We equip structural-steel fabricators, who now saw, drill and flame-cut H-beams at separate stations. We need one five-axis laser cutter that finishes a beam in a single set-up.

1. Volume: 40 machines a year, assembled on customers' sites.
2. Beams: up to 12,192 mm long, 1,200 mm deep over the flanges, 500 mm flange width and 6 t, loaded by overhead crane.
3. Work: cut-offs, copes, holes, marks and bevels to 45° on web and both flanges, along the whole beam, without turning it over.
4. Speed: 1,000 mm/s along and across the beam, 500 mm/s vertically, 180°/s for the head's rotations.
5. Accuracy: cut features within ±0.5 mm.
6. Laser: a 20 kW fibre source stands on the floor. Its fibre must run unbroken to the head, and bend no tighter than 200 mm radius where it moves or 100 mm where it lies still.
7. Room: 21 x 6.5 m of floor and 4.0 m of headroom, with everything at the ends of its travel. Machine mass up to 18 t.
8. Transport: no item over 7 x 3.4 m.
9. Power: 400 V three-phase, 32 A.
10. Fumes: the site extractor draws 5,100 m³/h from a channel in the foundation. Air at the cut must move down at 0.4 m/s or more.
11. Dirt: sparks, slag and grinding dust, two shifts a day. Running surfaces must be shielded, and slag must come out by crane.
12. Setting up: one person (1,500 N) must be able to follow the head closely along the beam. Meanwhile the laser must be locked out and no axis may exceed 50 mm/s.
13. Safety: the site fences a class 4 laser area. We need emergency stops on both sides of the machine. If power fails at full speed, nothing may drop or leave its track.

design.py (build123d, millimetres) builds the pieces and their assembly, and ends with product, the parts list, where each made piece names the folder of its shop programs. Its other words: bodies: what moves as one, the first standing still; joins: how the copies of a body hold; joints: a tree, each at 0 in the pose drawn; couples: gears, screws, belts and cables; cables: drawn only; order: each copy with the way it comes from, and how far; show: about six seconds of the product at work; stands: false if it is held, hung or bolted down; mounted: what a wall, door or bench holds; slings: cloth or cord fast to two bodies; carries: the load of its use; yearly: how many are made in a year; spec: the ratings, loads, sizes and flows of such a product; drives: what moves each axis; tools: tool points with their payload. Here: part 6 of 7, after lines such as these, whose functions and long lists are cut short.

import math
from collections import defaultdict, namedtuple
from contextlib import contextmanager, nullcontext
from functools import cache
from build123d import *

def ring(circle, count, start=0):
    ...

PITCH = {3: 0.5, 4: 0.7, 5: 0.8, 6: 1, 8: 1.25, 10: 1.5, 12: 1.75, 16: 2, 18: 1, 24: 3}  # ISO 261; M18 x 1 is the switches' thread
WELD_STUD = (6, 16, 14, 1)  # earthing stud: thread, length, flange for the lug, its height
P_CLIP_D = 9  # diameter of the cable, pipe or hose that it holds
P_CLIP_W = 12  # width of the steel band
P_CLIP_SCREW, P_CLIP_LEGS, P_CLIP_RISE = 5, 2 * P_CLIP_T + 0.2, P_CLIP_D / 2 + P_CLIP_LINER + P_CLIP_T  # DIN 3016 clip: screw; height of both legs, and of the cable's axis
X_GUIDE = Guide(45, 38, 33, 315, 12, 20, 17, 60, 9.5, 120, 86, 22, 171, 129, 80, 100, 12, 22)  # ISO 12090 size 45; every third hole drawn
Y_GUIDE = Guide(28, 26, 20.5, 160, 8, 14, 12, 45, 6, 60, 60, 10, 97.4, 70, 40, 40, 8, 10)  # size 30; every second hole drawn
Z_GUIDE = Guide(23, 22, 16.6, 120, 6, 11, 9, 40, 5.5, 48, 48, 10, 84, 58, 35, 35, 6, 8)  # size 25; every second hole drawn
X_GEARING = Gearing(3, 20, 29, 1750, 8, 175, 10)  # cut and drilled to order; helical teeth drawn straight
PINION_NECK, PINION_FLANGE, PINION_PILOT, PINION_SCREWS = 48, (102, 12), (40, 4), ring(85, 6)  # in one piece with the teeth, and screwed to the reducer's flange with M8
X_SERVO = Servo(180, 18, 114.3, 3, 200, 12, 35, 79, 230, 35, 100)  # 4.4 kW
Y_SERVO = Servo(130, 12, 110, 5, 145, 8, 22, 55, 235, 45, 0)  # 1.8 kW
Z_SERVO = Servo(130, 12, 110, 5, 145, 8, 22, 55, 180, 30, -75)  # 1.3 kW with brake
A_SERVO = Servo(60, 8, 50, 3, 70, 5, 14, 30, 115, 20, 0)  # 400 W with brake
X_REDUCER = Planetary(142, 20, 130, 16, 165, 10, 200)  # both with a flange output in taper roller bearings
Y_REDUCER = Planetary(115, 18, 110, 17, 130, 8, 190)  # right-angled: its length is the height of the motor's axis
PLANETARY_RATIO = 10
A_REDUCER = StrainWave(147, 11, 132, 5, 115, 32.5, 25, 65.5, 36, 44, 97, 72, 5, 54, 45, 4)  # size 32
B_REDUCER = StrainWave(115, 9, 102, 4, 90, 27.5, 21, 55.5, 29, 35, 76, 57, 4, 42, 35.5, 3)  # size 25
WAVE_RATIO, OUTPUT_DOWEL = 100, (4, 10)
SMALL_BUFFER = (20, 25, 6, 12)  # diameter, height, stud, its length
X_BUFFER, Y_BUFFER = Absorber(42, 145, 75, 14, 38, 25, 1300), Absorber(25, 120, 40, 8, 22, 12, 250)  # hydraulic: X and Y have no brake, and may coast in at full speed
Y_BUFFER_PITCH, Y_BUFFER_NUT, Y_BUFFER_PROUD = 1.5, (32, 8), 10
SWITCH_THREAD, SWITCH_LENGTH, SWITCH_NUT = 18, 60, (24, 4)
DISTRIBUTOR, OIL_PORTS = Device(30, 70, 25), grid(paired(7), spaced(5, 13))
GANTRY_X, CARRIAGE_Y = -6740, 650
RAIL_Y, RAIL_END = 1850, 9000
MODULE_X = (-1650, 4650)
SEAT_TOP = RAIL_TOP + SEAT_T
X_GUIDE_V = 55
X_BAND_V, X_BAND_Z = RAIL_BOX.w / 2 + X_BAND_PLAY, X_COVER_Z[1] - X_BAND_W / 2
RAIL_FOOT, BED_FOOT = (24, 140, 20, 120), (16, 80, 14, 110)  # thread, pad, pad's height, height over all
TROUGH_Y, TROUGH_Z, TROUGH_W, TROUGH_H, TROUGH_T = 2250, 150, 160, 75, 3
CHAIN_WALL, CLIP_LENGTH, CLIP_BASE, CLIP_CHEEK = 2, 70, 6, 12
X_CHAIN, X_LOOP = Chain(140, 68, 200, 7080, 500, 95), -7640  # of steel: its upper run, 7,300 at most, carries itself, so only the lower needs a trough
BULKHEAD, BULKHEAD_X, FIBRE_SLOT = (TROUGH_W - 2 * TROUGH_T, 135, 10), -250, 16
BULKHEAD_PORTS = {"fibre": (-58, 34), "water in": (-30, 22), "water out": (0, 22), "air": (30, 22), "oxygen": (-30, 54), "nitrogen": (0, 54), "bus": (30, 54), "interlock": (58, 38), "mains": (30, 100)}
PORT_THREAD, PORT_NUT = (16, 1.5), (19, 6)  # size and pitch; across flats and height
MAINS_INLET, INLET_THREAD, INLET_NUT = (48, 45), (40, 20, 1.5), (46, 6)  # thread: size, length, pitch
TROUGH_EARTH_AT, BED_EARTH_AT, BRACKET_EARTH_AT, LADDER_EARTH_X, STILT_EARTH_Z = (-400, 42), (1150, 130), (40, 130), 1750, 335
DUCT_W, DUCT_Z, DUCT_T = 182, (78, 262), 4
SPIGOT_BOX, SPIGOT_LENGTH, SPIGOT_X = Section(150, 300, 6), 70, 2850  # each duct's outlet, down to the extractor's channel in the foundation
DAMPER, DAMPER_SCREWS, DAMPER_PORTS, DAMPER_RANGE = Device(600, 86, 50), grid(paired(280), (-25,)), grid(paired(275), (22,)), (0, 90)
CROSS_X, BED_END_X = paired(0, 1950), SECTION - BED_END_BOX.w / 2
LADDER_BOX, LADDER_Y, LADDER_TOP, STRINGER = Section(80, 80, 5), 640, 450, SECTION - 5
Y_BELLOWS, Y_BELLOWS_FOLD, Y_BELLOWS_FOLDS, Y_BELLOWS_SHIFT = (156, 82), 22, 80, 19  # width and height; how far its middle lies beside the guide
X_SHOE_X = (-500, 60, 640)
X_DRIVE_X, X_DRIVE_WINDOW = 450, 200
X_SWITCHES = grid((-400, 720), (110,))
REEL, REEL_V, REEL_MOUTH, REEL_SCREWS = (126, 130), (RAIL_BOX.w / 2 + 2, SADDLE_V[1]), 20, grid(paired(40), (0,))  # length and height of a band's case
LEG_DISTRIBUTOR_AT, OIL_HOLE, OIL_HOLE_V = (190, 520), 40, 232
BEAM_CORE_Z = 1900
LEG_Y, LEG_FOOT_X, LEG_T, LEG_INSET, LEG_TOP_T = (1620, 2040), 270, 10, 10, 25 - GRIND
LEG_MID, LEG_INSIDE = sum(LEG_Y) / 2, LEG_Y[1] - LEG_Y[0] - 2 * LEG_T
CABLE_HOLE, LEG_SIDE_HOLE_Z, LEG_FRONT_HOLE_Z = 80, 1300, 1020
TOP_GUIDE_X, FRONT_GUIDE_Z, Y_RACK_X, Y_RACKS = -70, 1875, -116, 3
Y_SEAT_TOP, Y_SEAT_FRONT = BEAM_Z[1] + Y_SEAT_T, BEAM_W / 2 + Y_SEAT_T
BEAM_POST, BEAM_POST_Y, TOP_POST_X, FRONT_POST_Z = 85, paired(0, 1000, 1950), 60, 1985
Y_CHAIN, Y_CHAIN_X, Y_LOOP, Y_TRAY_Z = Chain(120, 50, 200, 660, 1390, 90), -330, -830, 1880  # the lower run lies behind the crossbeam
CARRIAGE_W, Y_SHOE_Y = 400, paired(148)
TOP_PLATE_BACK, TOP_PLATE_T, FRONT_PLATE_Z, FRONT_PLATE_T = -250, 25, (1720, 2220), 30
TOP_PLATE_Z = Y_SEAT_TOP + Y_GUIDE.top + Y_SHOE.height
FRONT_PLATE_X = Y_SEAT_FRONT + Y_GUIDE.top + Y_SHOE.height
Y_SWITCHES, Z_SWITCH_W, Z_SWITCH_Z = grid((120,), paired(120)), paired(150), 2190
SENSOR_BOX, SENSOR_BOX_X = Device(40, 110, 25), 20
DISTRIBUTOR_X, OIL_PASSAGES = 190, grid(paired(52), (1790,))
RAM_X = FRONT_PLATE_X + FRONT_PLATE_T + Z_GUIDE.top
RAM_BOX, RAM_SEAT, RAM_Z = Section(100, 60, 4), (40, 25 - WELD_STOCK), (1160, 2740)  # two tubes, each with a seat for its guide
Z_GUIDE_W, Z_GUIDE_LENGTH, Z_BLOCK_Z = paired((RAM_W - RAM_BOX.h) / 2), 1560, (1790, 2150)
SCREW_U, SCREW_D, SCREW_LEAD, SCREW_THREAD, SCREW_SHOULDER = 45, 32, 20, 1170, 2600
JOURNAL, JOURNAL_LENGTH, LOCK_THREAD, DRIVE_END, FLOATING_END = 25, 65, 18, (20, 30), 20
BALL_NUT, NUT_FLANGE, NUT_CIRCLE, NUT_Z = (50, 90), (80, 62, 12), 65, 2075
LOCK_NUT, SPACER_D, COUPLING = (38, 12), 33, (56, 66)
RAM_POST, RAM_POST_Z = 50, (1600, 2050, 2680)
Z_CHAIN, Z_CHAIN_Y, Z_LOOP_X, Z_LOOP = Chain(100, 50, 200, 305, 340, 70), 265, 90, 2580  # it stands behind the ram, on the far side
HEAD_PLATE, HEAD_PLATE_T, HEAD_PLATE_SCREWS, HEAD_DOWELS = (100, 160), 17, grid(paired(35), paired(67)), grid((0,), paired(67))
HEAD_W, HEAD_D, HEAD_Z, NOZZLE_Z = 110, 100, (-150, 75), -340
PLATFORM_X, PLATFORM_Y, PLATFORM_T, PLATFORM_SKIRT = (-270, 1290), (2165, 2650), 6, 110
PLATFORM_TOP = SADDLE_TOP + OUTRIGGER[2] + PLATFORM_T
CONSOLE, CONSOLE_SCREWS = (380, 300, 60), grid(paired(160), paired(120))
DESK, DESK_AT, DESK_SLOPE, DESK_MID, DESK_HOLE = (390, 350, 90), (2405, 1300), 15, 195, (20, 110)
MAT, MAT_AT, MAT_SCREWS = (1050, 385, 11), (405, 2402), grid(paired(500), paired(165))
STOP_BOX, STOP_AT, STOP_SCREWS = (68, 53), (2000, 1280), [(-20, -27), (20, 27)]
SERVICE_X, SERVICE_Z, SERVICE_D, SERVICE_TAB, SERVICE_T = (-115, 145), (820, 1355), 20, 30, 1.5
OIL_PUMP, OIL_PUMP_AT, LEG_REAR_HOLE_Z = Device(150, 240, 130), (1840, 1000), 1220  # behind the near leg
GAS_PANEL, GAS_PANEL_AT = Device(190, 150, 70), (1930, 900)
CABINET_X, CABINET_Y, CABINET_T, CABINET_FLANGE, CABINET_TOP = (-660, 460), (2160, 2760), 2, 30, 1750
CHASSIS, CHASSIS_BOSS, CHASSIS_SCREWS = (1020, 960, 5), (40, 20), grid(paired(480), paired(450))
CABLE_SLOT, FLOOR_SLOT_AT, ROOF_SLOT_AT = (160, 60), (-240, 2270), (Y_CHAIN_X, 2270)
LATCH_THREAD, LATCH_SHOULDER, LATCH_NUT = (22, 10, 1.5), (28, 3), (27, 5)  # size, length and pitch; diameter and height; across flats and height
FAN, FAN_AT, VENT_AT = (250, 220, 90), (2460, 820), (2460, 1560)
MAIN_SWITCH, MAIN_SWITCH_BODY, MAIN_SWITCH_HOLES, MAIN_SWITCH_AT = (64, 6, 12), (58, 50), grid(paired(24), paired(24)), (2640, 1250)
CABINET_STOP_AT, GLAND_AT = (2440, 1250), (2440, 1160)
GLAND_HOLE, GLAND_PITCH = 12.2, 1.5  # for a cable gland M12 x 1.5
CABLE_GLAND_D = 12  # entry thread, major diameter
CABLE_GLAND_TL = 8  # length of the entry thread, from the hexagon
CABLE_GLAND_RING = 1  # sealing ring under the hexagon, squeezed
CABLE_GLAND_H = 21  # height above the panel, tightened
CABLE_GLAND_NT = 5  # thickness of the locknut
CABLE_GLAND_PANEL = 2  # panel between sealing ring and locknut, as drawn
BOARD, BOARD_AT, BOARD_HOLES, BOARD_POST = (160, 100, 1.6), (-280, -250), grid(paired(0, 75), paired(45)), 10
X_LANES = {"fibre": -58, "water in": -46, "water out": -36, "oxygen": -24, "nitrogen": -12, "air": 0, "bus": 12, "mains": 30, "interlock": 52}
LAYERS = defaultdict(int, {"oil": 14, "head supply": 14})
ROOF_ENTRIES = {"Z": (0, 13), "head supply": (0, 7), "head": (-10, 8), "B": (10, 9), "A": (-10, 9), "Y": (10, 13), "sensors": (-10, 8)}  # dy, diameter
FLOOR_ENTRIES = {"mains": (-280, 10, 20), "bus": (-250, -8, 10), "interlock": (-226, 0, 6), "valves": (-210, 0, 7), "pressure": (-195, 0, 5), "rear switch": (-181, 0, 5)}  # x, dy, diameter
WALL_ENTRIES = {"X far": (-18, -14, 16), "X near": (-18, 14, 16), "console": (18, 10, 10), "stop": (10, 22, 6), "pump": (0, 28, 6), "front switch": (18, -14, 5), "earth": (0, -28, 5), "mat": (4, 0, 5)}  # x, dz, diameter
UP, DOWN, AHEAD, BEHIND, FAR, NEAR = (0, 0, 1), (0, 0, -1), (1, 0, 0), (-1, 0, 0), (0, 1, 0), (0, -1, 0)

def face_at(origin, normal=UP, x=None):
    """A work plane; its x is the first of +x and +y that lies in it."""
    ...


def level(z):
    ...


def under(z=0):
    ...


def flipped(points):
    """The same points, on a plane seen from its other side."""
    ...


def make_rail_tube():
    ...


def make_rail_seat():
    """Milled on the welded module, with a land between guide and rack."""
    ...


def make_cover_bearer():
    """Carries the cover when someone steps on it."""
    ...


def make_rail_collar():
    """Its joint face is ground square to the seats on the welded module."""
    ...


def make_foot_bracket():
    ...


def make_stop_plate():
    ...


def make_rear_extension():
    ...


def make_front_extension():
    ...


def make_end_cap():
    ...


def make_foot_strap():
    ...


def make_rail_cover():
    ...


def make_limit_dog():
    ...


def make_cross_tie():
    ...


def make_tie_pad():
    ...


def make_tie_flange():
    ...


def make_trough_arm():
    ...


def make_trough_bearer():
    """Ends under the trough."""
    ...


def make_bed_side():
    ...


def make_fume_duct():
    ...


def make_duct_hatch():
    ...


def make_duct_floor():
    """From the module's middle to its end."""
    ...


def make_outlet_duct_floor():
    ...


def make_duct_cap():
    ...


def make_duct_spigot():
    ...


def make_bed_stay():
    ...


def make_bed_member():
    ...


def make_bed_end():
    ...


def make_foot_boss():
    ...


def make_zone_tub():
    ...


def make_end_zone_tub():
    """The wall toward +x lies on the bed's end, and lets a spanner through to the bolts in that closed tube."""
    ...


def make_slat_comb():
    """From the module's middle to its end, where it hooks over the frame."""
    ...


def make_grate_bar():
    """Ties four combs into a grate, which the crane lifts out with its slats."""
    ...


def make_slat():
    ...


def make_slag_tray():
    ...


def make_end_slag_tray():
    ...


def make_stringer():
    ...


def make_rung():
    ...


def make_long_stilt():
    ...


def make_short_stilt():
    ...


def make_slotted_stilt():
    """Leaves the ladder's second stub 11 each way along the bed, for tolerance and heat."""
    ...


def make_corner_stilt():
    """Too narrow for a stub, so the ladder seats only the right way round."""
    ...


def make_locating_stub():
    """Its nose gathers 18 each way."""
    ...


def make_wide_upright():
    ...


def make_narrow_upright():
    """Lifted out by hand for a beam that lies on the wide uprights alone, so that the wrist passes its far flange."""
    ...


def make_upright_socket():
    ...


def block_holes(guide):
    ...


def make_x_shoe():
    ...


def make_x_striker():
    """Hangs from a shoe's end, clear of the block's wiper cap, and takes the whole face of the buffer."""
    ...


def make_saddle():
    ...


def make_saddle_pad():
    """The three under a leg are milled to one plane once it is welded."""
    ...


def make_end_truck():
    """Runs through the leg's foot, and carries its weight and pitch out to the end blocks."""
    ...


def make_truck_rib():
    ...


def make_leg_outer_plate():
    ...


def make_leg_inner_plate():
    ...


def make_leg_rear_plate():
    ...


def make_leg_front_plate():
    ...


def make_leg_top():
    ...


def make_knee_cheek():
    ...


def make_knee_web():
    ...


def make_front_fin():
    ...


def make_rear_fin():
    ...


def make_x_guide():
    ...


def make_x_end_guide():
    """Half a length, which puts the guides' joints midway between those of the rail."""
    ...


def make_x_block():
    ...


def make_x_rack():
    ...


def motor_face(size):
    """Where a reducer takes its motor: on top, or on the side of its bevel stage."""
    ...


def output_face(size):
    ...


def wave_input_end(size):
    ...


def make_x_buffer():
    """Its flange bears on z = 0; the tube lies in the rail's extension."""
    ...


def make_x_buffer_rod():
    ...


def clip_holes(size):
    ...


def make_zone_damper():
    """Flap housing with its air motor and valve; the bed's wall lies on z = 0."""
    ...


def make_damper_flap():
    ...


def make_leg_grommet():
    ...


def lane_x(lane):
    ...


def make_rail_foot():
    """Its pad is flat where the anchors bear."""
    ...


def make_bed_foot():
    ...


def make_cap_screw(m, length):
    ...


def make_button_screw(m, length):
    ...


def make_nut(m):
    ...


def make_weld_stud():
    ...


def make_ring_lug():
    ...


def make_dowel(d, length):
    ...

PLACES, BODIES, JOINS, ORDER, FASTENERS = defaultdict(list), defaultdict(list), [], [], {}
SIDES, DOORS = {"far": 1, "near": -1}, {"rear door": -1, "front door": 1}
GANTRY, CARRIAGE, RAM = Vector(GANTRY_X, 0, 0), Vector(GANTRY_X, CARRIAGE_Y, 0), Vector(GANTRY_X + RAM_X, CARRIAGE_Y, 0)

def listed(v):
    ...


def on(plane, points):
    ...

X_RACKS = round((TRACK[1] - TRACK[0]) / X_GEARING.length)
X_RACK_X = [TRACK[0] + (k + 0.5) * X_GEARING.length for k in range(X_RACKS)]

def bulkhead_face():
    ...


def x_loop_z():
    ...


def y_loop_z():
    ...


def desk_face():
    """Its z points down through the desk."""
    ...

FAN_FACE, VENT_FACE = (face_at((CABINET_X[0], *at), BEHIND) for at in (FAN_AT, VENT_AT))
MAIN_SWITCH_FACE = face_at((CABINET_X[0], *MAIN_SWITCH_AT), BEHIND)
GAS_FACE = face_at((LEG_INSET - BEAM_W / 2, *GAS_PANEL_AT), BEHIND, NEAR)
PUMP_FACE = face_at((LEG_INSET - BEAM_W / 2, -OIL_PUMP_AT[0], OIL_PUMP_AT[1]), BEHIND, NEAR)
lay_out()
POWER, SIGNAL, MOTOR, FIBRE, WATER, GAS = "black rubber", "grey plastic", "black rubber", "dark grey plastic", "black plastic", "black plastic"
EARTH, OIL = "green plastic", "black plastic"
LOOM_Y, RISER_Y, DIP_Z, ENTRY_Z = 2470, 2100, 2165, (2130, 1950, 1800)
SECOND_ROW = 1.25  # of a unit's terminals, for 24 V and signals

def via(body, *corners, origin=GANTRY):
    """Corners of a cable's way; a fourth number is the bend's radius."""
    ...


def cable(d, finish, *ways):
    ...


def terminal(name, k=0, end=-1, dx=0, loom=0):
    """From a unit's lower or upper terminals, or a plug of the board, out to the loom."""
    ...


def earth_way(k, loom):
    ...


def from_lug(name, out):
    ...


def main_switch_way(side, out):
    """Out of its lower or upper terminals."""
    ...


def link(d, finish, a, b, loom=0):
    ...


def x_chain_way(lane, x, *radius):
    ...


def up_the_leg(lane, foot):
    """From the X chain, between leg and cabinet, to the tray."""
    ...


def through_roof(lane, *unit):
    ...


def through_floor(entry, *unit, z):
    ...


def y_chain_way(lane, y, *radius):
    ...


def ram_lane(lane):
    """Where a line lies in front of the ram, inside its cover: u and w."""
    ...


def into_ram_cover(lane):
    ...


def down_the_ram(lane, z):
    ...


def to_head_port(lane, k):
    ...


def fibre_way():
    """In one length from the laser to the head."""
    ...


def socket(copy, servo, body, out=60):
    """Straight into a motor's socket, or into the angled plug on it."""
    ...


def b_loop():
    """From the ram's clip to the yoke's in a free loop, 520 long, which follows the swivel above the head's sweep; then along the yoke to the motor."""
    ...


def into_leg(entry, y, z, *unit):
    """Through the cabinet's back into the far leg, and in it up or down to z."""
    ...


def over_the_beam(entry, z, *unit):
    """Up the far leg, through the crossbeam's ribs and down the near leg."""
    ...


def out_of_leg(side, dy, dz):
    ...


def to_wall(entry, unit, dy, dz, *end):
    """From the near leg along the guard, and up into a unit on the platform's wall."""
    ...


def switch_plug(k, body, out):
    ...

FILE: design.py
def from_sensor_box(dx, y, rise):
    z = TOP_PLATE_Z + TOP_PLATE_T + SENSOR_BOX.d
    return via("carriage", (SENSOR_BOX_X + dx, y, z), (SENSOR_BOX_X + dx, y, z + rise), origin=CARRIAGE)


def leg_port(side, k, row, out):
    """Out of the distributor on a leg; row -1 is its lower one."""
    (x, z), y = LEG_DISTRIBUTOR_AT, LEG_Y[1] + DISTRIBUTOR.d
    return via("gantry", *[(x + OIL_PORTS[k][1], side * (y + dy), z + row * OIL_PORTS[-1][0]) for dy in (0, out)])


def x_block_oil(side):
    """Down through the saddle, and under the rail cover to the end of each block."""
    z, out, end = SEAT_TOP + X_GUIDE.height + 10, RAIL_Y + OIL_HOLE_V - LEG_Y[1] - DISTRIBUTOR.d, X_GUIDE.length / 2
    at = lambda x, v: (x, side * (RAIL_Y + v), z)
    xs, beside, (rear, middle, front) = [LEG_DISTRIBUTOR_AT[0] + dx for _, dx in OIL_PORTS[1:4]], X_GUIDE_V + 75, X_SHOE_X
    ways = (
        [at(xs[0], beside), at(rear + end + 40, beside), at(rear + end + 40, X_GUIDE_V), at(rear + end, X_GUIDE_V)],
        [at(xs[1], X_GUIDE_V), at(middle + end, X_GUIDE_V)],
        [at(xs[2], X_GUIDE_V), at(front - end, X_GUIDE_V)],
    )
    return [cable(4, OIL, leg_port(side, k + 1, -1, out), via("gantry", at(x, OIL_HOLE_V), *way)) for k, (x, way) in enumerate(zip(xs, ways))]


def carriage_oil():
    """From the carriage's distributor to the eight blocks and the ball nut."""
    face, over, front = TOP_PLATE_Z + TOP_PLATE_T + DISTRIBUTOR.d, FRONT_PLATE_Z[1] + 16, FRONT_PLATE_X + FRONT_PLATE_T + 6
    line = lambda row, y, z, *way: cable(4, OIL, via("carriage", *[(DISTRIBUTOR_X + row * OIL_PORTS[-1][0], y, h) for h in (face, z)], *way, origin=CARRIAGE))
    nut_z, top_z, back = NUT_Z + NUT_FLANGE[2] / 2, Y_SEAT_TOP + Y_GUIDE.height + 9, TOP_PLATE_BACK - 6
    lines = [line(1, 0, over, (front, 0, over), (front, 0, nut_z), (RAM_X + SCREW_U - NUT_FLANGE[1] / 2, 0, nut_z))]
    for s in (-1, 1):
        (w, z), block_w, block_y, block_x = OIL_PASSAGES[1], s * Z_GUIDE_W[1], s * (Y_SHOE_Y[1] - Y_GUIDE.length / 2), Y_SEAT_FRONT + Y_GUIDE.height + 9
        lower, upper = (at + Z_GUIDE.length / 2 for at in Z_BLOCK_Z)
        lines += [
            line(1, s * 26, over, (front, block_w, over), (front, block_w, upper)),
            line(1, s * 13, over, (front, s * 60, over), (front, s * 60, lower + 70), (front, block_w, lower + 30), (front, block_w, lower)),
            line(-1, s * 13, over + 12, (front, s * w, over + 12), (front, s * w, z), (block_x + 20, s * w, z), (block_x, s * w, FRONT_GUIDE_Z), (block_x, block_y, FRONT_GUIDE_Z)),
            line(-1, s * 26, face + 20, (140, s * 64, face + 20), (back, s * 64, face + 20), (back, s * 64, top_z), (TOP_GUIDE_X, s * 64, top_z), (TOP_GUIDE_X, block_y, top_z)),
        ]
    return lines


def from_pump(dy, x):
    """Up from the pump's top, and through the near leg's back as far as x."""
    top = PUMP_FACE.from_local_coords((-dy, OIL_PUMP.h / 2, OIL_PUMP.d / 2))
    return via("gantry", top, (top.X, top.Y, LEG_REAR_HOLE_Z), (x, top.Y, LEG_REAR_HOLE_Z))


def oil_lines():
    """The pump feeds the near leg and, through the crossbeam, the far one, from which a line goes on to the carriage."""
    (x, z), hole_z, core_z, out, layer = LEG_DISTRIBUTOR_AT, LEG_SIDE_HOLE_Z - 4, BEAM_CORE_Z - 4, 20, LAYERS["oil"]
    y, inlet_x, onward_x, tray = LEG_Y[1] + DISTRIBUTOR.d + out, x + OIL_PORTS[0][1], x + OIL_PORTS[1][1], y_loop_z() - Y_CHAIN.radius - layer
    over, low, port_x, hooded = y_loop_z() + Y_CHAIN.radius + layer, FRONT_PLATE_Z[1] + 45, DISTRIBUTOR_X + OIL_PORTS[0][0], -LEG_Y[1] - SERVICE_D / 2
    across = via("gantry", (30, -LEG_MID, core_z), (30, LEG_MID, core_z), (30, LEG_MID, hole_z), (30, y, hole_z), (inlet_x, y, hole_z))
    down = via("gantry", (-20, -LEG_Y[1] + 60, hole_z), (-20, hooded, hole_z), (-20, hooded, SERVICE_Z[0] - 40), (inlet_x, -y, z + 80))
    return [
        cable(4, OIL, from_pump(-15, -20), down, leg_port(-1, 0, 1, out)[::-1]),
        cable(4, OIL, from_pump(15, 30), across, leg_port(1, 0, 1, out)[::-1]),
        cable(4, OIL, leg_port(1, 1, 1, out), via("gantry", (onward_x, y, 1700), (lane_x("oil"), y, 1700), (lane_x("oil"), y, tray)), y_chain_way("oil", 105),
              via("carriage", (port_x, 105, over), (port_x, 105, low), (port_x, 0, low), (port_x, 0, TOP_PLATE_Z + TOP_PLATE_T + DISTRIBUTOR.d), origin=CARRIAGE)),
        *x_block_oil(1), *x_block_oil(-1), *carriage_oil(),
    ]


def earth_wires():
    switch, hole_z = MAIN_SWITCH_FACE.offset(-CABINET_T - MAIN_SWITCH_BODY[1]).origin, LEG_SIDE_HOLE_Z + WALL_ENTRIES["earth"][1]
    to_bar, (inlet_y, inlet_z) = lambda way, k, loom: cable(5, EARTH, way, earth_way(k, loom)), BULKHEAD_PORTS["mains"]
    beside_stringer = Vector((CROSS_X[-1] + LADDER_EARTH_X) / 2, LADDER_Y + LADDER_BOX.w, LADDER_TOP - LADDER_BOX.h)
    inlet = [bulkhead_face().from_local_coords((inlet_y + 13, inlet_z - 7, -INLET_THREAD[1] - out)) for out in (25, 0)]
    return [
        to_bar(via("gantry", switch, switch + Vector(150, 0, 0)), 7, 170),
        to_bar(from_lug("leg", 40) + via("gantry", (0, LEG_Y[1] + 60, hole_z), (0, LOOM_Y + 60, hole_z)), 6, 60),
        *[to_bar(from_lug(("door", sign), 40), way, 200) for sign, way in ((-1, 5), (1, 4))],
        to_bar(from_lug("cabinet", 70), 0, 0),
        cable(5, EARTH, from_lug("trough", 25), via("frame", *inlet, origin=Vector())),
        *[cable(5, EARTH, from_lug(("rail", x), 50), from_lug(("bed", x), 50)[::-1]) for x in MODULE_X],
        *[cable(5, EARTH, from_lug(("stilt", x), 30), via("frame", (x, 0, 0), origin=beside_stringer), from_lug(("ladder", x), 30)[::-1]) for x in MODULE_X],
    ]


def damper_lines():
    """Air and bus in one sheath: up the outlet, and along the duct from each damper's back to the next."""
    ways = [via("frame", *[(at * Pos(x, y, z)).position for z in (0, -40)], origin=Vector()) for at in PLACES["Zone damper"] for x, y in DAMPER_PORTS]
    rows = [sorted((way for way in ways if side * way[0][1].Y > 0), key=lambda way: way[0][1].X) for side in SIDES.values()]
    feeds = [cable(8, SIGNAL, row[0], via("frame", (*tuple(row[0][1][1])[:2], DUCT_Z[0] - SPIGOT_LENGTH), origin=Vector())) for row in rows]
    return feeds + [cable(8, SIGNAL, a, b[::-1]) for row in rows for a, b in zip(row[1::2], row[2::2])]


DRIVES = [("X drive", 1), ("X drive", 0), ("Slide drive", 1), ("Slide drive", 0), ("Wrist drive", 1), ("Wrist drive", 0)]  # X far, X near, Z, Y, B, A


def power_links():
    fan = FAN_FACE.offset(-FAN[2]).origin + Vector(0, 0, FAN[1] / 2 - 1.5)
    return [
        cable(14, POWER, main_switch_way(1, 60), via("gantry", (CABINET_X[0] + 160, LOOM_Y + 90, MAIN_SWITCH_AT[1] + MAIN_SWITCH_BODY[0] / 2 + 60)), terminal("Main breaker", loom=90)[::-1]),
        link(14, POWER, ("Main breaker", 0, 1, 15), ("Mains filter", 0, -1)),
        link(14, POWER, ("Mains filter", 0, 1), ("Contactor", 0, 1)),
        link(14, POWER, ("Contactor", 0, -1, 10), ("Contactor", 1, -1, -10)),
        link(14, POWER, ("Contactor", 1, 1), ("X drive", 1, 1, 12), 80),
        *[link(14, POWER, (*a, 1, -12), (*b, 1, 12)) for a, b in zip(DRIVES, DRIVES[1:4])],
        *[link(10, POWER, (*drive, 1, 30), ("Braking resistor", k, 1), 20 + 15 * k) for k, drive in enumerate(DRIVES[:4])],
        link(10, POWER, ("Slide drive", 0, 1, -12), ("Branch breaker", 0, 1), 100),
        link(7, POWER, ("Branch breaker", 0, -1), ("Wrist drive", 1, 1, 12), 120),
        link(7, POWER, ("Wrist drive", 1, 1, -12), ("Wrist drive", 0, 1, 12)),
        link(10, POWER, ("Main breaker", 0, 1, -15), ("Branch breaker", 1, 1), 110),
        link(7, POWER, ("Branch breaker", 1, -1), ("Power supply", 0, 1), 60),
        link(10, POWER, ("Power supply", 0, -1), ("Fuse block", 0, -1), -60),
        link(5, SIGNAL, ("Fuse block", 0, 1, -7), ("Wrist drive", 0, SECOND_ROW, -5), 140),
        *[link(5, SIGNAL, (*a, SECOND_ROW, -5), (*b, SECOND_ROW, 5), -40) for a, b in zip(DRIVES, DRIVES[1:])],
        link(6, SIGNAL, ("Fuse block", 0, -1, -22), ("supply",)),
        link(6, SIGNAL, ("Fuse block", 0, 1, -22), ("Bus coupler", 0, -1, 36), 20),
        cable(5, SIGNAL, terminal("Fuse block", 0, 1, 22, -45), via("gantry", fan + Vector(60, 0, 0), fan)),
    ]


def control_links():
    stop_x, stop_z = CABINET_X[0] - 2 * CABLE_GLAND_H, CABINET_STOP_AT[1] - STOP_BOX[0] / 2
    return [
        *[link(6, SIGNAL, (*a, -1, -14), (*b, -1, 14), -20) for a, b in zip(DRIVES, DRIVES[1:])],  # EtherCAT
        link(6, SIGNAL, ("Wrist drive", 0, -1, -14), ("Bus coupler", 0, 1, -30), -20),
        link(6, SIGNAL, ("Bus coupler", 0, -1, -30), ("bus",), -20),  # RS-485
        *[link(5, SIGNAL, ("inputs", 0, 0, dx), (*drive, -SECOND_ROW, 28), 160 + dx) for dx, drive in ((-6, DRIVES[0]), (0, DRIVES[3]), (14, DRIVES[2]))],  # limit switches
        *[link(6, SIGNAL, ("Fuse block", 0, -1, dx), ("Safety relay", k, -1, -5), -10 * k) for k, dx in ((0, 22), (1, 12))],
        *[link(5, SIGNAL, ("Safety relay", 0, 1, dx), ("Contactor", k, 1, -16), -30 - dx) for k, dx in ((0, 5), (1, -5))],
        link(6, SIGNAL, ("Safety relay", 0, SECOND_ROW, 5), (*DRIVES[0], -SECOND_ROW, 10), -10),  # safe torque off, safe speed limit, and the brakes' supply
        *[link(6, SIGNAL, (*a, -SECOND_ROW, -10), (*b, -SECOND_ROW, 10), -40) for a, b in zip(DRIVES, DRIVES[1:])],
        link(6, SIGNAL, ("Safety relay", 0, SECOND_ROW, -5), ("stop",), 40),
        link(5, SIGNAL, ("Safety relay", 1, 1, -5), ("Safety relay", 0, 0.8), -60),  # the laser's interlock and, from there on to the drives, their speed limit
        link(5, SIGNAL, ("Safety relay", 1, SECOND_ROW, -5), ("Bus coupler", 0, -1, 20), 60),
        cable(6, SIGNAL, terminal("Safety relay", 0, -SECOND_ROW, -5, 30), via("gantry", (CABINET_X[0] + 100, *GLAND_AT), (stop_x, *GLAND_AT), (stop_x, CABINET_STOP_AT[0], stop_z))),
    ]


def cables():
    run_z, port_y, over = x_loop_z() + X_CHAIN.radius, 0.35 * SENSOR_BOX.h, y_loop_z() + Y_CHAIN.radius
    gas_x, gas_y, gas_z = GAS_FACE.origin.X - GAS_PANEL.d / 2, GAS_PANEL_AT[0], GAS_PANEL_AT[1] - GAS_PANEL.h / 2
    mains_x, bus_x = (FLOOR_ENTRIES[entry][0] for entry in ("mains", "bus"))
    feeds = [
        cable(20, POWER, x_chain_way("mains", mains_x), via("gantry", (mains_x, TROUGH_Y + X_LANES["mains"], 730)), main_switch_way(-1, 490)[::-1]),
        cable(10, SIGNAL, x_chain_way("bus", bus_x), via("gantry", (bus_x, TROUGH_Y + X_LANES["bus"], 780), (-370, LOOM_Y, 780)), terminal("X drive", 1, -1, 25)[::-1]),
        cable(6, SIGNAL, x_chain_way("interlock", -255), through_floor("interlock", "Safety relay", 0, -SECOND_ROW, 5, z=run_z)[::-1]),
    ]
    gases = [
        cable(10, GAS, x_chain_way(lane, x), via("gantry", (x, y, run_z), (gas_x, y, run_z), (gas_x, y, gas_z)))
        for lane, x, y in zip(("oxygen", "nitrogen", "air"), (-256, -246, -236), (gas_y - 23, gas_y + 23, gas_y + 69))
    ]
    to_gas_panel = lambda x, low, high, y: via("gantry", (x, LEG_Y[1], low), (x, LEG_Y[1], high), (x, y, high), (x, y, gas_z))
    desk_hole, stop_x, mat_y = [desk_face().from_local_coords((0, -DESK_HOLE[1], z)) for z in (300, 0)], PLATFORM_X[1] - 30, MAT[1] / 2 - MAT_AT[1] - 12
    gantry_runs = [
        cable(16, MOTOR, into_leg("X far", LEG_MID + 115, LEG_FRONT_HOLE_Z - 15, *DRIVES[0]), out_of_leg(1, 15, -15)[1:], socket("X motor-1", X_SERVO, "gantry")),
        cable(16, MOTOR, over_the_beam("X near", LEG_FRONT_HOLE_Z - 15, *DRIVES[1]), out_of_leg(-1, 15, -15), socket("X motor-2", X_SERVO, "gantry")),
        cable(10, SIGNAL, to_wall("console", ("Bus coupler", 0, 1, 30), -18, 10, *desk_hole)),
        cable(6, SIGNAL, to_wall("stop", ("Safety relay", 0, -1, 5), -6, 22, (stop_x, -STOP_AT[0], 1100), (stop_x, -STOP_AT[0], STOP_AT[1] - STOP_BOX[0] / 2))),
        cable(5, SIGNAL, over_the_beam("mat", LEG_FRONT_HOLE_Z + 12, "Safety relay", 1, -1, 5), out_of_leg(-1, 10, 12), via("gantry", (LEG_FOOT_X, mat_y, LEG_FRONT_HOLE_Z + 12), (LEG_FOOT_X, mat_y, PLATFORM_TOP + MAT[2]))),
        cable(6, SIGNAL, over_the_beam("pump", LEG_SIDE_HOLE_Z + 100, "outputs", 0, 0, 15), from_pump(0, 0)[::-1]),
        cable(7, SIGNAL, through_floor("valves", "outputs", 0, 0, -8, z=run_z - 40), to_gas_panel(gas_x - 27, run_z - 40, 720, gas_y - 69)),
        cable(5, SIGNAL, through_floor("pressure", "Bus coupler", 0, -1, 0, z=run_z - 28), to_gas_panel(gas_x - 15, run_z - 28, 745, gas_y + 46)),
        cable(5, SIGNAL, through_floor("rear switch", "inputs", 0, 0, -18, z=run_z - 60), via("gantry", (FLOOR_ENTRIES["rear switch"][0], RAIL_Y + X_SWITCHES[0][1], run_z - 60)), switch_plug(0, "gantry", 60)),
        cable(5, SIGNAL, into_leg("front switch", LEG_MID + 82, LEG_FRONT_HOLE_Z + 10, "inputs", 0, 0, -12), via("gantry", (X_SWITCHES[1][0], LEG_MID + 82, LEG_FRONT_HOLE_Z + 10)), switch_plug(1, "gantry", 60)),
    ]
    y_socket = socket("Y motor-1", Y_SERVO, "carriage")
    beside = y_socket[0][1].Y - CARRIAGE_Y
    carriage_runs = [
        cable(13, MOTOR, through_roof("Y", *DRIVES[3]), y_chain_way("Y", beside), via("carriage", (-150, beside, over), (0, beside, y_socket[0][1].Z), origin=CARRIAGE), y_socket),
        cable(8, SIGNAL, through_roof("sensors", "inputs", 0, 0, 8), y_chain_way("sensors", 125), via("carriage", (-60, 125, over), (SENSOR_BOX_X, 125, over - 45), origin=CARRIAGE), from_sensor_box(0, port_y, 92)[::-1]),
        *[cable(5, SIGNAL, from_sensor_box(10, sign * port_y, 60), switch_plug(k, "carriage", 42)) for k, sign in ((2, -1), (3, 1))],
        *[cable(5, SIGNAL, from_sensor_box(-10, sign * port_y, 40), via("carriage", (60, sign * Z_SWITCH_W[1], Z_SWITCH_Z), origin=CARRIAGE), switch_plug(k, "carriage", 0)[1:]) for k, sign in ((4, -1), (5, 1))],
    ]
    (inside, _), a_socket = ram_lane("Z"), socket("A motor-1", A_SERVO, "ram", 50)
    ram_runs = [
        cable(13, MOTOR, through_roof("Z", *DRIVES[2]), into_ram_cover("Z"), via("ram", (inside, 0, ENTRY_Z[1] + 40), (inside, 0, RAM_Z[1] + 15), origin=RAM), socket("Z motor-1", Z_SERVO, "ram", 30)),
        cable(9, MOTOR, through_roof("A", *DRIVES[5]), down_the_ram("A", a_socket[0][1].Z + 150), a_socket),
        cable(9, MOTOR, through_roof("B", *DRIVES[4]), down_the_ram("B", RAM_POST_Z[0]), b_loop()),
        cable(12, FIBRE, fibre_way()),
        *[cable(8, WATER, up_the_leg(lane, 11 * k - 276), to_head_port(lane, k)) for k, lane in enumerate(("water in", "water out"))],
        cable(10, GAS, via("gantry", (gas_x, gas_y + 69, gas_z + GAS_PANEL.h), (gas_x, gas_y + 69, 1100), (lane_x("gas"), RISER_Y, 1100), (lane_x("gas"), RISER_Y, y_loop_z() - Y_CHAIN.radius)), to_head_port("gas", 3)),
        cable(8, SIGNAL, through_roof("head", "Bus coupler", 0, 1, 0), to_head_port("head", 2)),
        cable(7, POWER, through_roof("head supply", "Fuse block", 0, 1, 7), to_head_port("head supply", 4)),
    ]
    return feeds + gases + power_links() + control_links() + gantry_runs + carriage_runs + ram_runs + earth_wires() + oil_lines() + damper_lines()


# ================================================================ pieces
STEEL, SHEET, ALLOY = "mild steel S235", "steel DC01", "aluminium 6061-T6"

BLACK, DARK, GREY, LIGHT, PALE, WHITE = "#1e1e20 paint", "#39393b paint", "#505053 paint", "#828285 paint", "#a8a8ab paint", "#ececee paint"
MADE = {
    (STEEL, BLACK): ["Foot bracket", "Fume duct", "Duct floor", "Outlet duct floor", "Duct cap", "Duct spigot", "Zone tub", "End zone tub", "Slat comb", "Grate bar", "Slag tray", "End slag tray",
                     "Beam base", "Beam foot", "Beam shell", "Beam rib", "Beam end rib", "Top seat", "Near top seat", "Front seat", "Y stop", "Beam cover", "Tray arm", "Foot boss"],
    (STEEL, DARK): ["Rail cover", "Limit dog", "Stop plate", "Rear extension", "Front extension", "End cap", "Cross tie", "Tie flange", "Trough arm", "Trough bearer", "Wide upright",
                    "Narrow upright", "Saddle apron"],
    (STEEL, GREY): ["Rail tube", "Rail seat", "Cover bearer", "Rail collar", "Tie pad", "Bed member", "Bed end", "Long stilt", "Short stilt", "Slotted stilt", "Corner stilt", "Bed stay", "Duct hatch",
                    "Saddle", "Saddle pad", "End truck", "Truck rib", "Leg outer plate", "Leg inner plate",
                    "Leg rear plate", "Leg front plate", "Leg top", "Knee cheek", "Knee web", "Front fin", "Rear fin", "Cabinet hanger", "Ram cover"],
    (STEEL, LIGHT): ["Foot strap", "Bed side", "Stringer", "Rung", "Locating stub", "Upright socket", "Beam end plate", "Chain arm", "Guard root", "Guard post", "Guard jamb", "Guard stile",
                     "Guard sill", "Rear side rail", "Front side rail", "Guard cross rail", "Guard brace", "Chain bracket", "Fixed chain plate"],
    (STEEL, PALE): ["Near ram tube", "Far ram tube", "Ram web", "Ram seat", "Ram pad", "Ram end"],
    (STEEL, WHITE): ["Trough", "Anchor trough", "Bulkhead", "Chain tray", "Outrigger", "Platform floor", "Step", "Side railing", "Side knee rail", "Grab post", "Wall post",
                     "Chassis boss", "Chassis spacer"],
    (STEEL, "blackened steel"): ["Slat", "X shoe", "Y shoe", "X striker", "Y striker", "Bellows plate", "Fixed bearing block", "Floating bearing block", "Bearing cap", "Bearing spacer", "A hub", "B hub"],
    (STEEL, "zinc steel"): ["Moving chain plate", "Chassis", "Z dog"],
    (SHEET, WHITE): ["Carriage cover", "Carriage cheek", "Rear panel", "Front panel", "Platform wall", "Console desk", "Saddle screen", "Service hood", "Cabinet shell", "Cabinet floor", "Cabinet roof", "Cabinet door"],
    (ALLOY, "aluminium"): ["Carriage top", "Carriage front", "Nut bracket", "Z motor plate", "Ram foot", "Y motor plate"],
    (ALLOY, DARK): ["X motor plate", "Wrist housing", "Yoke back", "Yoke arm", "Head plate"],
    ("acrylic", "#0f2e1a plastic"): ["Rear filter", "Front filter", "End filter"],
    ("FR4", "green plastic"): ["IO board"],
}


def threads(plane, points, m, depth, male=False, pitch=None):
    return [{"male": male, "d": m, "pitch": pitch or PITCH[m], "from": listed(at.origin), "to": listed(at.offset(-depth).origin)} for at in on(plane, points)]


def stud(m, top, length, pitch=None):
    return threads(level(top), [(0, 0)], m, length, True, pitch)


def unit(bought, material, finish, parts, tapped=None):
    """The parts of one bought unit, with their grams."""
    return {name: {"bought": bought, "material": material, "finish": finish, "grams": grams, **({"threads": tapped[name]} if name in (tapped or {}) else {})} for name, grams in parts.items()}


def guide_unit(axis, size, number, grams):
    return unit(f"profile rail and carriage {number}, preloaded", "bearing steel 100Cr6", "steel", {f"{axis} {part}": g for part, g in grams.items()},
                {f"{axis} block": threads(level(size.top), block_holes(size), size.thread, size.deep)})


def servo_unit(axis, rating, case, rotor):
    name = f"AC servo motor {rating}, safety-rated absolute encoder"
    return unit(name, "aluminium A380", "black paint", {f"{axis} motor": case}) | unit(name, "steel C45", "steel", {f"{axis} rotor": rotor})


def planetary_unit(axis, kind, size, servo, grams):
    tapped = {f"{axis} reducer": threads(motor_face(size), ring(servo.circle, 4, 45), servo.screw, 2 * servo.screw) + threads(under(), ring(size.circle, 4, 45), size.screw, size.plate),
              f"{axis} reducer output": threads(under(-output_face(size)), PINION_SCREWS, 8, 16)}
    return unit(f"{kind} reducer {size.flange} with flange output, {PLANETARY_RATIO} to 1, 3 arcmin", "alloy steel 42CrMo4", "steel", dict(zip(reducer_parts(axis), grams)), tapped)


def wave_unit(axis, size, torque, grams):
    tapped = {f"{axis} reducer output": threads(level(size.face), ring(size.out_circle, 12), size.out_screw, 2 * size.out_screw),
              f"{axis} reducer input": threads(under(wave_input_end(size)), ring(size.end_circle, 6), size.end_screw, 1.5 * size.end_screw)}
    return unit(f"strain wave gearbox with cross-roller output, flange {size.flange}, {WAVE_RATIO} to 1, {torque} N m", "alloy steel 42CrMo4", "steel", dict(zip(reducer_parts(axis), grams)), tapped)


def reducer_parts(axis):
    return f"{axis} reducer", f"{axis} reducer output", f"{axis} reducer input"


def chain_unit(axis, size, kind, material, grams):
    tapped = {f"{axis} chain clip": threads(level(CLIP_BASE), clip_holes(size), 6, 16)}
    finish = "black plastic" if material == "PA6" else "blackened steel"
    return unit(f"{kind} {size.width} x {size.height}, R {size.radius}, with end brackets", material, finish, dict(zip((f"{axis} chain", f"{axis} chain clip"), grams)), tapped)


def port_unit(name, bought, grams):
    return unit(bought, "brass C360", "nickel", {name: grams}, {name: stud(PORT_THREAD[0], 0, 2 * BULKHEAD[2], PORT_THREAD[1])})


def post_unit(name, m, length, grams):
    return unit(f"hexagon standoff M{m} x {length}, male and female", "free-cutting steel 11SMnPb30", "zinc steel", {name: grams}, {name: stud(m, 0, m + 2) + threads(level(length), [(0, 0)], m, 2.5 * m)})


def foot_unit(name, size, grams):
    m, pad, thick, height = size
    return unit(f"levelling foot M{m} x {height}, pad {pad}", "steel C45", "zinc steel", {name: grams}, {name: stud(m, height, height - thick)})


def buffer_unit(name, size, grams):
    d, height, m, length = size
    return unit(f"rubber buffer {d} x {height}, M{m}", "rubber", "black rubber", {name: grams}, {name: stud(m, 0, length)})


def absorber_unit(name, size, mount, grams, tapped=None):
    bought = f"hydraulic safety shock absorber {mount}, stroke {size.stroke}, {size.joules} J"
    return unit(bought, "steel C45", "blackened steel", dict(zip((name, f"{name} rod"), grams)), tapped and {name: tapped})


def cased(name, bought, grams, finish="grey plastic", tapped=None):
    return unit(bought, "PC-ABS V0", finish, {name: grams}, tapped and {name: tapped})


HEAD = "laser cutting head 20 kW, 24 V 4 A, EtherCAT, autofocus, capacitive height sensing, with fibre plug"
ISOLATOR = "main switch 400 V 32 A, four poles, padlock handle, plate 64 x 64"
BELLOWS = "folding way cover of spark-proof cloth, 300 x 106, with end frames"
Y_BELLOWS_KIND = "folding way cover of spark-proof cloth, {} x {}, 3,300 open, with hook-and-loop ends".format(*Y_BELLOWS)
ROLL_COVER = "roll-up way cover: spark-proof band 110 with magnetic edges, 14,600 long, in a case with its spring drum"
LATCH = "quarter-turn cabinet latch M22 x 1.5 with friction brake, for a 6 mm square key, cam 35"
ZONE_DAMPER = "extraction damper 500 x 70 with rotary air actuator, 2 N m at 6 bar, and bus valve 24 V 2 W"
P_CLIP = f"P-clip {P_CLIP_D} mm, band {P_CLIP_W} wide, rubber-lined steel, M{P_CLIP_SCREW}"
GLAND = "cable gland M12 x 1.5, cable 3.5 to 7 mm, nylon, IP68"
BOUGHT = [
    guide_unit("X", X_GUIDE, 45, {"guide": 32800, "end guide": 16400, "block": 2700}),
    guide_unit("Y", Y_GUIDE, 30, {"guide": 15000, "block": 880}), guide_unit("Z", Z_GUIDE, 25, {"guide": 5000, "block": 510}),
    unit("rack and flanged pinion set, module 3, ground", "steel C45", "steel", {"X rack": 10170, "X pinion": 2650}),
    unit("rack and flanged pinion set, module 2, ground", "steel C45", "steel", {"Y rack": 4100, "Y pinion": 2250}),
    servo_unit("X", "4.4 kW 400 V, 28 N m", 17000, 6000), servo_unit("Y", "1.8 kW 400 V, 5.7 N m", 6300, 2500), servo_unit("Z", "1.3 kW 400 V, 8.3 N m, with a brake of 19.6 N m", 6500, 2200),
    servo_unit("A", "400 W, 1.27 N m, with brake", 1350, 350),
    servo_unit("B", "200 W, 0.64 N m, with brake", 1050, 250),
    planetary_unit("X", "planetary", X_REDUCER, X_SERVO, (12500, 4200, 1300)), planetary_unit("Y", "right-angle planetary", Y_REDUCER, Y_SERVO, (9500, 2800, 500)),
    wave_unit("A", A_REDUCER, 137, (3000, 900, 400)), wave_unit("B", B_REDUCER, 67, (1428, 420, 200)),
    unit(Y_BELLOWS_KIND, "fabric", "black plastic", {"Far Y bellows": 1100, "Near Y bellows": 1100}),
    unit(ROLL_COVER, "fabric", "#505053 plastic", {"Rear X band": 75, "Front X band": 1450}),  # the lengths that are drawn out
    unit(ROLL_COVER, ALLOY, "#39393b paint", {"Band reel": 2400, "Band bar": 210}, {"Band reel": threads(face_at((0, REEL_V[1] - X_BAND_V, 0), FAR), REEL_SCREWS, 6, 12)}),
    unit(LATCH, "zinc", "black paint", {"Latch body": 42, "Latch cam": 55}, {"Latch body": stud(LATCH_THREAD[0], LATCH_THREAD[1] - CABINET_T, *LATCH_THREAD[1:])}),
    unit("lock nut M22 x 1.5, 27 across flats", "brass C360", "nickel", {"Latch nut": 10}, {"Latch nut": threads(level(LATCH_NUT[1]), [(0, 0)], LATCH_THREAD[0], LATCH_NUT[1], pitch=LATCH_THREAD[2])}),
    unit(BELLOWS, "fabric", "black plastic", {"Z bellows": 600}), unit(BELLOWS, STEEL, "black paint", {"Z bellows frame": 730, "Z bellows top frame": 490}),
    unit("ball screw and nut 32 x 20, ends machined", "bearing steel 100Cr6", "steel", {"Ball screw": 7000, "Ball nut": 1000}, {"Ball screw": stud(JOURNAL, JOURNAL_LENGTH, LOCK_THREAD, 1.5)}),
    unit("angular contact ball bearing 7205, 25 x 52 x 15", "bearing steel 100Cr6", "steel", {"Thrust bearing inner": 45, "Thrust bearing outer": 85}),
    unit("deep groove ball bearing 6205, 25 x 52 x 15", "bearing steel 100Cr6", "steel", {"Floating bearing inner": 45, "Floating bearing outer": 85}),
    unit("precision lock nut M25 x 1.5", "steel C45", "blackened steel", {"Lock nut": 60}, {"Lock nut": threads(level(LOCK_NUT[1]), [(0, 0)], JOURNAL, LOCK_NUT[1], pitch=1.5)}),
    unit("shaft circlip DIN 471 25 x 1.2, groove 23.9 x 1.3", "spring steel", "blackened steel", {"Circlip": 2}),
    unit("bellows coupling with clamp hubs, 30 N m, bores 20 and 22", ALLOY, "aluminium", {"Coupling": 300}),
    buffer_unit("Small buffer", SMALL_BUFFER, 15),
    absorber_unit("X buffer", X_BUFFER, "42 with rectangular flange", (1450, 350)),
    absorber_unit("Y buffer", Y_BUFFER, "M25 x 1.5", (350, 55), stud(Y_BUFFER.d, 0, Y_BUFFER.length, Y_BUFFER_PITCH)),
    unit("lock nut M25 x 1.5, 32 across flats", "steel C45", "blackened steel", {"Y buffer nut": 25},
         {"Y buffer nut": threads(level(Y_BUFFER_NUT[1]), [(0, 0)], Y_BUFFER.d, Y_BUFFER_NUT[1], pitch=Y_BUFFER_PITCH)}),
    unit("inductive proximity switch M18, flush, range 5 mm, 24 V, PNP, normally closed", "brass C360", "nickel", {"Limit switch": 60},
         {"Limit switch": stud(SWITCH_THREAD, SWITCH_LENGTH, SWITCH_LENGTH)}),
    unit("thin lock nut M18 x 1, 24 across flats", "brass C360", "nickel", {"Switch nut": 8}, {"Switch nut": threads(level(SWITCH_NUT[1]), [(0, 0)], SWITCH_THREAD, SWITCH_NUT[1])}),
    chain_unit("X", X_CHAIN, "self-supporting steel cable chain", STEEL, (62000, 900)),
    chain_unit("Y", Y_CHAIN, "cable chain", "PA6", (4900, 200)), chain_unit("Z", Z_CHAIN, "cable chain", "PA6", (2000, 200)),
    port_unit("Hose coupling", "bulkhead hose coupling M16 x 1.5, bore 7, 30 bar", 45), port_unit("Signal socket", "panel socket M12, eight poles, with an M16 x 1.5 thread", 50),
    unit("lock nut M40 x 1.5, 46 across flats", "brass C360", "nickel", {"Inlet nut": 29}, {"Inlet nut": threads(level(INLET_NUT[1]), [(0, 0)], INLET_THREAD[0], INLET_NUT[1], pitch=INLET_THREAD[2])}),
    unit(ZONE_DAMPER, ALLOY, "aluminium", {"Zone damper": 2400, "Damper flap": 240}),
    unit("corner hinge for cabinet doors, 60 high, 180 degrees", "zinc", "black paint", {"Hinge frame leaf": 75, "Hinge door leaf": 60}),
    unit("five-pole mains inlet socket M40, 400 V 32 A", "brass C360", "nickel", {"Mains inlet": 380}, {"Mains inlet": stud(INLET_THREAD[0], 0, *INLET_THREAD[1:])}),
    unit(HEAD, ALLOY, "aluminium", {"Head body": 7400, "Window drawer": 190}, {"Head body": threads(face_at((0, HEAD_W / 2, 0), FAR), HEAD_PLATE_SCREWS, 6, 14)}),
    unit(HEAD, "glass", "clear", {"Head lens": 45, "Protective window": 22}), unit(HEAD, ALLOY, "black paint", {"Sensor cone": 950}),
    unit(HEAD, "ceramic", "white plastic", {"Ceramic ring": 25}), unit(HEAD, "copper", "copper", {"Nozzle": 45}),
    unit(HEAD, "stainless steel 304", "steel", {"Fibre plug": 500}), unit(HEAD, "rubber FKM", "black rubber", {"Window seal": 1}),
    cased("X drive", "servo drive 400 V 5 kW, 17 A, 42 A peak, EtherCAT, safe torque off, safely limited speed", 5600),
    cased("Slide drive", "servo drive 400 V 2 kW, 8 A, 20 A peak, EtherCAT, safe torque off, safely limited speed, brake output", 2700),
    cased("Wrist drive", "servo drive 230 V 400 W, 2.8 A, 9 A peak, EtherCAT, safe torque off, safely limited speed, brake output", 1000),
    cased("Bus coupler", "EtherCAT coupler 24 V with two branches, RS-485, inputs and a 0 to 10 V output", 380), cased("Main breaker", "circuit breaker 400 V 32 A, four poles", 600),
    unit("braking resistor 47 ohm 300 W in an aluminium case, with thermal switch", ALLOY, "aluminium", {"Braking resistor": 750}),
    cased("Fuse block", "electronic fuse block 24 V 40 A, eight ways of 1 to 10 A, with return terminals", 250),
    cased("Branch breaker", "circuit breaker 230 V 10 A, one pole and neutral", 130),
    cased("Main switch body", ISOLATOR, 180, "black plastic", threads(level(0), MAIN_SWITCH_HOLES, 4, 12)), cased("Main switch front", ISOLATOR, 36, "red plastic"),
    unit("protective earth bar, eight ways", "brass C360", "brass", {"Earth bar": 280}),
    unit("earthing weld stud M6 x 16 with a flange of 14, steel 4.8, copper plated", STEEL, "copper plated steel", {"Weld stud": 4}, {"Weld stud": stud(WELD_STUD[0], WELD_STUD[1], WELD_STUD[1] - 2)}),
    unit("ring lug M6 for 6 mm2", "copper", "tin", {"Ring lug": 3}),
    cased("Mains filter", "mains filter 400 V 42 A", 1400, "steel"), cased("Contactor", "contactor 400 V 40 A, coil 24 V", 900),
    cased("Safety relay", "safety relay 24 V, two channels, instant and delayed contacts", 200, "yellow plastic"), cased("Power supply", "power supply 230 V to 24 V 20 A", 1200, "steel"),
    cased("Sensor box", "sensor distribution box 24 V, four ports", 150, "black plastic"),
    unit("cutting gas panel, three solenoid valves 24 V 8 W and a proportional pressure valve 0 to 10 V, 25 bar", ALLOY, "aluminium", {"Gas panel": 3800}),
    cased("Oil pump", "central lubrication pump 24 V 20 W, 2 l", 2800), cased("Filter fan", "filter fan 24 V 25 W, 230 m3/h, IP54", 1700), cased("Exit filter", "exit filter 250 x 250, IP54", 550),
    unit("pressure-sensitive safety mat 24 V, 1050 x 385", "rubber", "light grey rubber", {"Safety mat": 5200}),
    unit("metering oil distributor, ten ports for 4 mm tube", ALLOY, "aluminium", {"Oil distributor": 140}),
    cased("Console", "operator console with touch screen, 24 V 35 W", 6500, "light grey plastic", threads(under(), CONSOLE_SCREWS, 5, 12)),
    cased("Stop box", "emergency stop station, two contacts", 180, "yellow plastic", threads(under(), flipped(STOP_SCREWS), 5, 12)),
    cased("Stop button", "emergency stop station, two contacts", 40, "red plastic"),
    unit(f"membrane cable entry IP54 for an {CABLE_HOLE} mm hole, {CABINET_T} mm panel", "rubber", "black rubber", {"Wall grommet": 22}),
    unit(f"rubber grommet for an {CABLE_HOLE} mm hole, {CHASSIS[2]} mm panel", "rubber", "black rubber", {"Chassis grommet": 17}),
    unit(f"rubber grommet for an {CABLE_HOLE} mm hole, {LEG_T} mm panel", "rubber", "black rubber", {"Leg grommet": 22}),
    unit(GLAND, "PA6", "grey plastic", {"Cable gland body": 2, "Cable gland dome nut": 1.3, "Cable gland locknut": 1},
         {"Cable gland body": stud(CABLE_GLAND_D, CABLE_GLAND_RING, CABLE_GLAND_TL, GLAND_PITCH),
          "Cable gland locknut": threads(level(-CABLE_GLAND_PANEL), [(0, 0)], CABLE_GLAND_D, CABLE_GLAND_NT, pitch=GLAND_PITCH)}),
    unit(GLAND, "rubber", "black rubber", {"Cable gland seal": 0.6}),
    unit(P_CLIP, "zinc steel", "zinc steel", {"P clip band": 5.2}), unit(P_CLIP, "rubber", "black rubber", {"P clip liner": 1.0}),
    *[unit("membrane cable entry IP54 for a {} x {} slot, {} cables".format(*CABLE_SLOT, len(entries)), "rubber", "black rubber", {name: 38})
      for name, entries in (("Slot grommet", ROOF_ENTRIES), ("Floor grommet", FLOOR_ENTRIES))],
    foot_unit("Rail foot", RAIL_FOOT, 2100), foot_unit("Bed foot", BED_FOOT, 570),
    post_unit("Beam post", 6, BEAM_POST, 100), post_unit("Ram post", 6, RAM_POST, 58), post_unit("Board post", 3, BOARD_POST, 2),
]
PIECES = {name: {"folder": name.lower().replace(" ", "_"), "material": material, "finish": finish} for (material, finish), names in MADE.items() for name in names}
PIECES |= {name: entry for parts in BOUGHT for name, entry in parts.items()} | {name: {"bought": bought} for name, bought in FASTENERS.items()}
for name in ("Rear panel", "Front panel"):
    PIECES[name]["inside"] = BLACK
for name in ("Wall grommet", "Chassis grommet", "Leg grommet", "Slot grommet", "Floor grommet", "P clip liner"):
    PIECES[name]["flexible"] = True


def hinge(name, on_body, moves, at, axis, **more):
    return {"name": name, "type": "hinge", "on": on_body, "moves": moves, "at": listed(at), "axis": listed(axis), **more}


def slide(name, on_body, moves, at, axis, travel):
    return {"name": name, "type": "slide", "on": on_body, "moves": moves, "at": listed(at), "axis": listed(axis), "range": list(travel)}


def geared(follows, drive, ratio, *between):
    return {"follows": follows, "drive": drive, "ratio": ratio, "between": list(between), "unit": True}


def rack_under(side):
    return f"X rack-{X_RACKS * side + int((GANTRY_X + X_DRIVE_X - X_RACK_X[0]) / X_GEARING.length + 0.5) + 1}"


if __name__ == "__main__":
    assembly = Compound(children=[
        *[at * make_rail_tube() for at in PLACES["Rail tube"]],  # Rail tube
        *[at * make_rail_seat() for at in PLACES["Rail seat"]],  # Rail seat
        *[at * make_cover_bearer() for at in PLACES["Cover bearer"]],  # Cover bearer
        *[at * make_tie_pad() for at in PLACES["Tie pad"]],  # Tie pad
        *[at * make_trough_bearer() for at in PLACES["Trough bearer"]],  # Trough bearer
        *[at * make_rail_collar() for at in PLACES["Rail collar"]],  # Rail collar
        *[at * make_foot_bracket() for at in PLACES["Foot bracket"]],  # Foot bracket
        *[at * make_rail_foot() for at in PLACES["Rail foot"]],  # Rail foot
        *[at * make_nut(24) for at in PLACES["Nut M24"]],  # Nut M24
        *[at * make_trough_arm() for at in PLACES["Trough arm"]],  # Trough arm
        *[at * make_weld_stud() for at in PLACES["Weld stud"]],  # Weld stud
        *[at * make_ring_lug() for at in PLACES["Ring lug"]],  # Ring lug
        *[at * make_nut(6) for at in PLACES["Nut M6"]],  # Nut M6
        *[at * make_cap_screw(12, 55) for at in PLACES["Screw M12x55"]],  # Screw M12x55
        *[at * make_nut(12) for at in PLACES["Nut M12"]],  # Nut M12
        *[at * make_dowel(12, 30) for at in PLACES["Dowel 12x30"]],  # Dowel 12x30
        *[at * make_x_end_guide() for at in PLACES["X end guide"]],  # X end guide
        *[at * make_x_guide() for at in PLACES["X guide"]],  # X guide
        *[at * make_cap_screw(12, 35) for at in PLACES["Screw M12x35"]],  # Screw M12x35
        *[at * make_x_rack() for at in PLACES["X rack"]],  # X rack
        *[at * make_cap_screw(8, 35) for at in PLACES["Screw M8x35"]],  # Screw M8x35
        *[at * make_x_block() for at in PLACES["X block"]],  # X block
        *[at * make_x_shoe() for at in PLACES["X shoe"]],  # X shoe
        *[at * make_cap_screw(12, 30) for at in PLACES["Screw M12x30"]],  # Screw M12x30
        *[at * make_x_striker() for at in PLACES["X striker"]],  # X striker
        *[at * make_cap_screw(8, 45) for at in PLACES["Screw M8x45"]],  # Screw M8x45
        *[at * make_stop_plate() for at in PLACES["Stop plate"]],  # Stop plate
        *[at * make_rear_extension() for at in PLACES["Rear extension"]],  # Rear extension
        *[at * make_end_cap() for at in PLACES["End cap"]],  # End cap
        *[at * make_foot_strap() for at in PLACES["Foot strap"]],  # Foot strap
        *[at * make_bed_foot() for at in PLACES["Bed foot"]],  # Bed foot
        *[at * make_nut(16) for at in PLACES["Nut M16"]],  # Nut M16
        *[at * make_x_buffer() for at in PLACES["X buffer"]],  # X buffer
        *[at * make_x_buffer_rod() for at in PLACES["X buffer rod"]],  # X buffer rod
        *[at * make_front_extension() for at in PLACES["Front extension"]],  # Front extension
        *[at * make_rail_cover() for at in PLACES["Rail cover"]],  # Rail cover
        *[at * make_limit_dog() for at in PLACES["Limit dog"]],  # Limit dog
        *[at * make_button_screw(6, 12) for at in PLACES["Button screw M6x12"]],  # Button screw M6x12
        *[at * make_cross_tie() for at in PLACES["Cross tie"]],  # Cross tie
        *[at * make_tie_flange() for at in PLACES["Tie flange"]],  # Tie flange
        *[at * make_cap_screw(16, 35) for at in PLACES["Screw M16x35"]],  # Screw M16x35
        *[at * make_bed_member() for at in PLACES["Bed member"]],  # Bed member
        *[at * make_foot_boss() for at in PLACES["Foot boss"]],  # Foot boss
        *[at * make_bed_end() for at in PLACES["Bed end"]],  # Bed end
        *[at * make_zone_tub() for at in PLACES["Zone tub"]],  # Zone tub
        *[at * make_end_zone_tub() for at in PLACES["End zone tub"]],  # End zone tub
        *[at * make_long_stilt() for at in PLACES["Long stilt"]],  # Long stilt
        *[at * make_corner_stilt() for at in PLACES["Corner stilt"]],  # Corner stilt
        *[at * make_short_stilt() for at in PLACES["Short stilt"]],  # Short stilt
        *[at * make_slotted_stilt() for at in PLACES["Slotted stilt"]],  # Slotted stilt
        *[at * make_bed_side() for at in PLACES["Bed side"]],  # Bed side
        *[at * make_outlet_duct_floor() for at in PLACES["Outlet duct floor"]],  # Outlet duct floor
        *[at * make_fume_duct() for at in PLACES["Fume duct"]],  # Fume duct
        *[at * make_duct_floor() for at in PLACES["Duct floor"]],  # Duct floor
        *[at * make_bed_stay() for at in PLACES["Bed stay"]],  # Bed stay
        *[at * make_duct_cap() for at in PLACES["Duct cap"]],  # Duct cap
        *[at * make_duct_spigot() for at in PLACES["Duct spigot"]],  # Duct spigot
        *[at * make_damper_flap() for at in PLACES["Damper flap"]],  # Damper flap
        *[at * make_zone_damper() for at in PLACES["Zone damper"]],  # Zone damper
        *[at * make_cap_screw(6, 60) for at in PLACES["Screw M6x60"]],  # Screw M6x60
        *[at * make_duct_hatch() for at in PLACES["Duct hatch"]],  # Duct hatch
        *[at * make_button_screw(5, 10) for at in PLACES["Button screw M5x10"]],  # Button screw M5x10
        *[at * make_slag_tray() for at in PLACES["Slag tray"]],  # Slag tray
        *[at * make_end_slag_tray() for at in PLACES["End slag tray"]],  # End slag tray
        *[at * make_slat_comb() for at in PLACES["Slat comb"]],  # Slat comb
        *[at * make_grate_bar() for at in PLACES["Grate bar"]],  # Grate bar
        *[at * make_slat() for at in PLACES["Slat"]],  # Slat
        *[at * make_stringer() for at in PLACES["Stringer"]],  # Stringer
        *[at * make_locating_stub() for at in PLACES["Locating stub"]],  # Locating stub
        *[at * make_rung() for at in PLACES["Rung"]],  # Rung
        *[at * make_wide_upright() for at in PLACES["Wide upright"]],  # Wide upright
        *[at * make_upright_socket() for at in PLACES["Upright socket"]],  # Upright socket
        *[at * make_narrow_upright() for at in PLACES["Narrow upright"]],  # Narrow upright
        *[at * make_saddle() for at in PLACES["Saddle"]],  # Saddle
        *[at * make_saddle_pad() for at in PLACES["Saddle pad"]],  # Saddle pad
        *[at * make_end_truck() for at in PLACES["End truck"]],  # End truck
        *[at * make_truck_rib() for at in PLACES["Truck rib"]],  # Truck rib
        *[at * make_leg_outer_plate() for at in PLACES["Leg outer plate"]],  # Leg outer plate
        *[at * make_leg_inner_plate() for at in PLACES["Leg inner plate"]],  # Leg inner plate
        *[at * make_leg_rear_plate() for at in PLACES["Leg rear plate"]],  # Leg rear plate
        *[at * make_leg_front_plate() for at in PLACES["Leg front plate"]],  # Leg front plate
        *[at * make_leg_top() for at in PLACES["Leg top"]],  # Leg top
        *[at * make_knee_cheek() for at in PLACES["Knee cheek"]],  # Knee cheek
        *[at * make_knee_web() for at in PLACES["Knee web"]],  # Knee web
        *[at * make_front_fin() for at in PLACES["Front fin"]],  # Front fin
        *[at * make_rear_fin() for at in PLACES["Rear fin"]],  # Rear fin
        *[at * make_leg_grommet() for at in PLACES["Leg grommet"]],  # Leg grommet
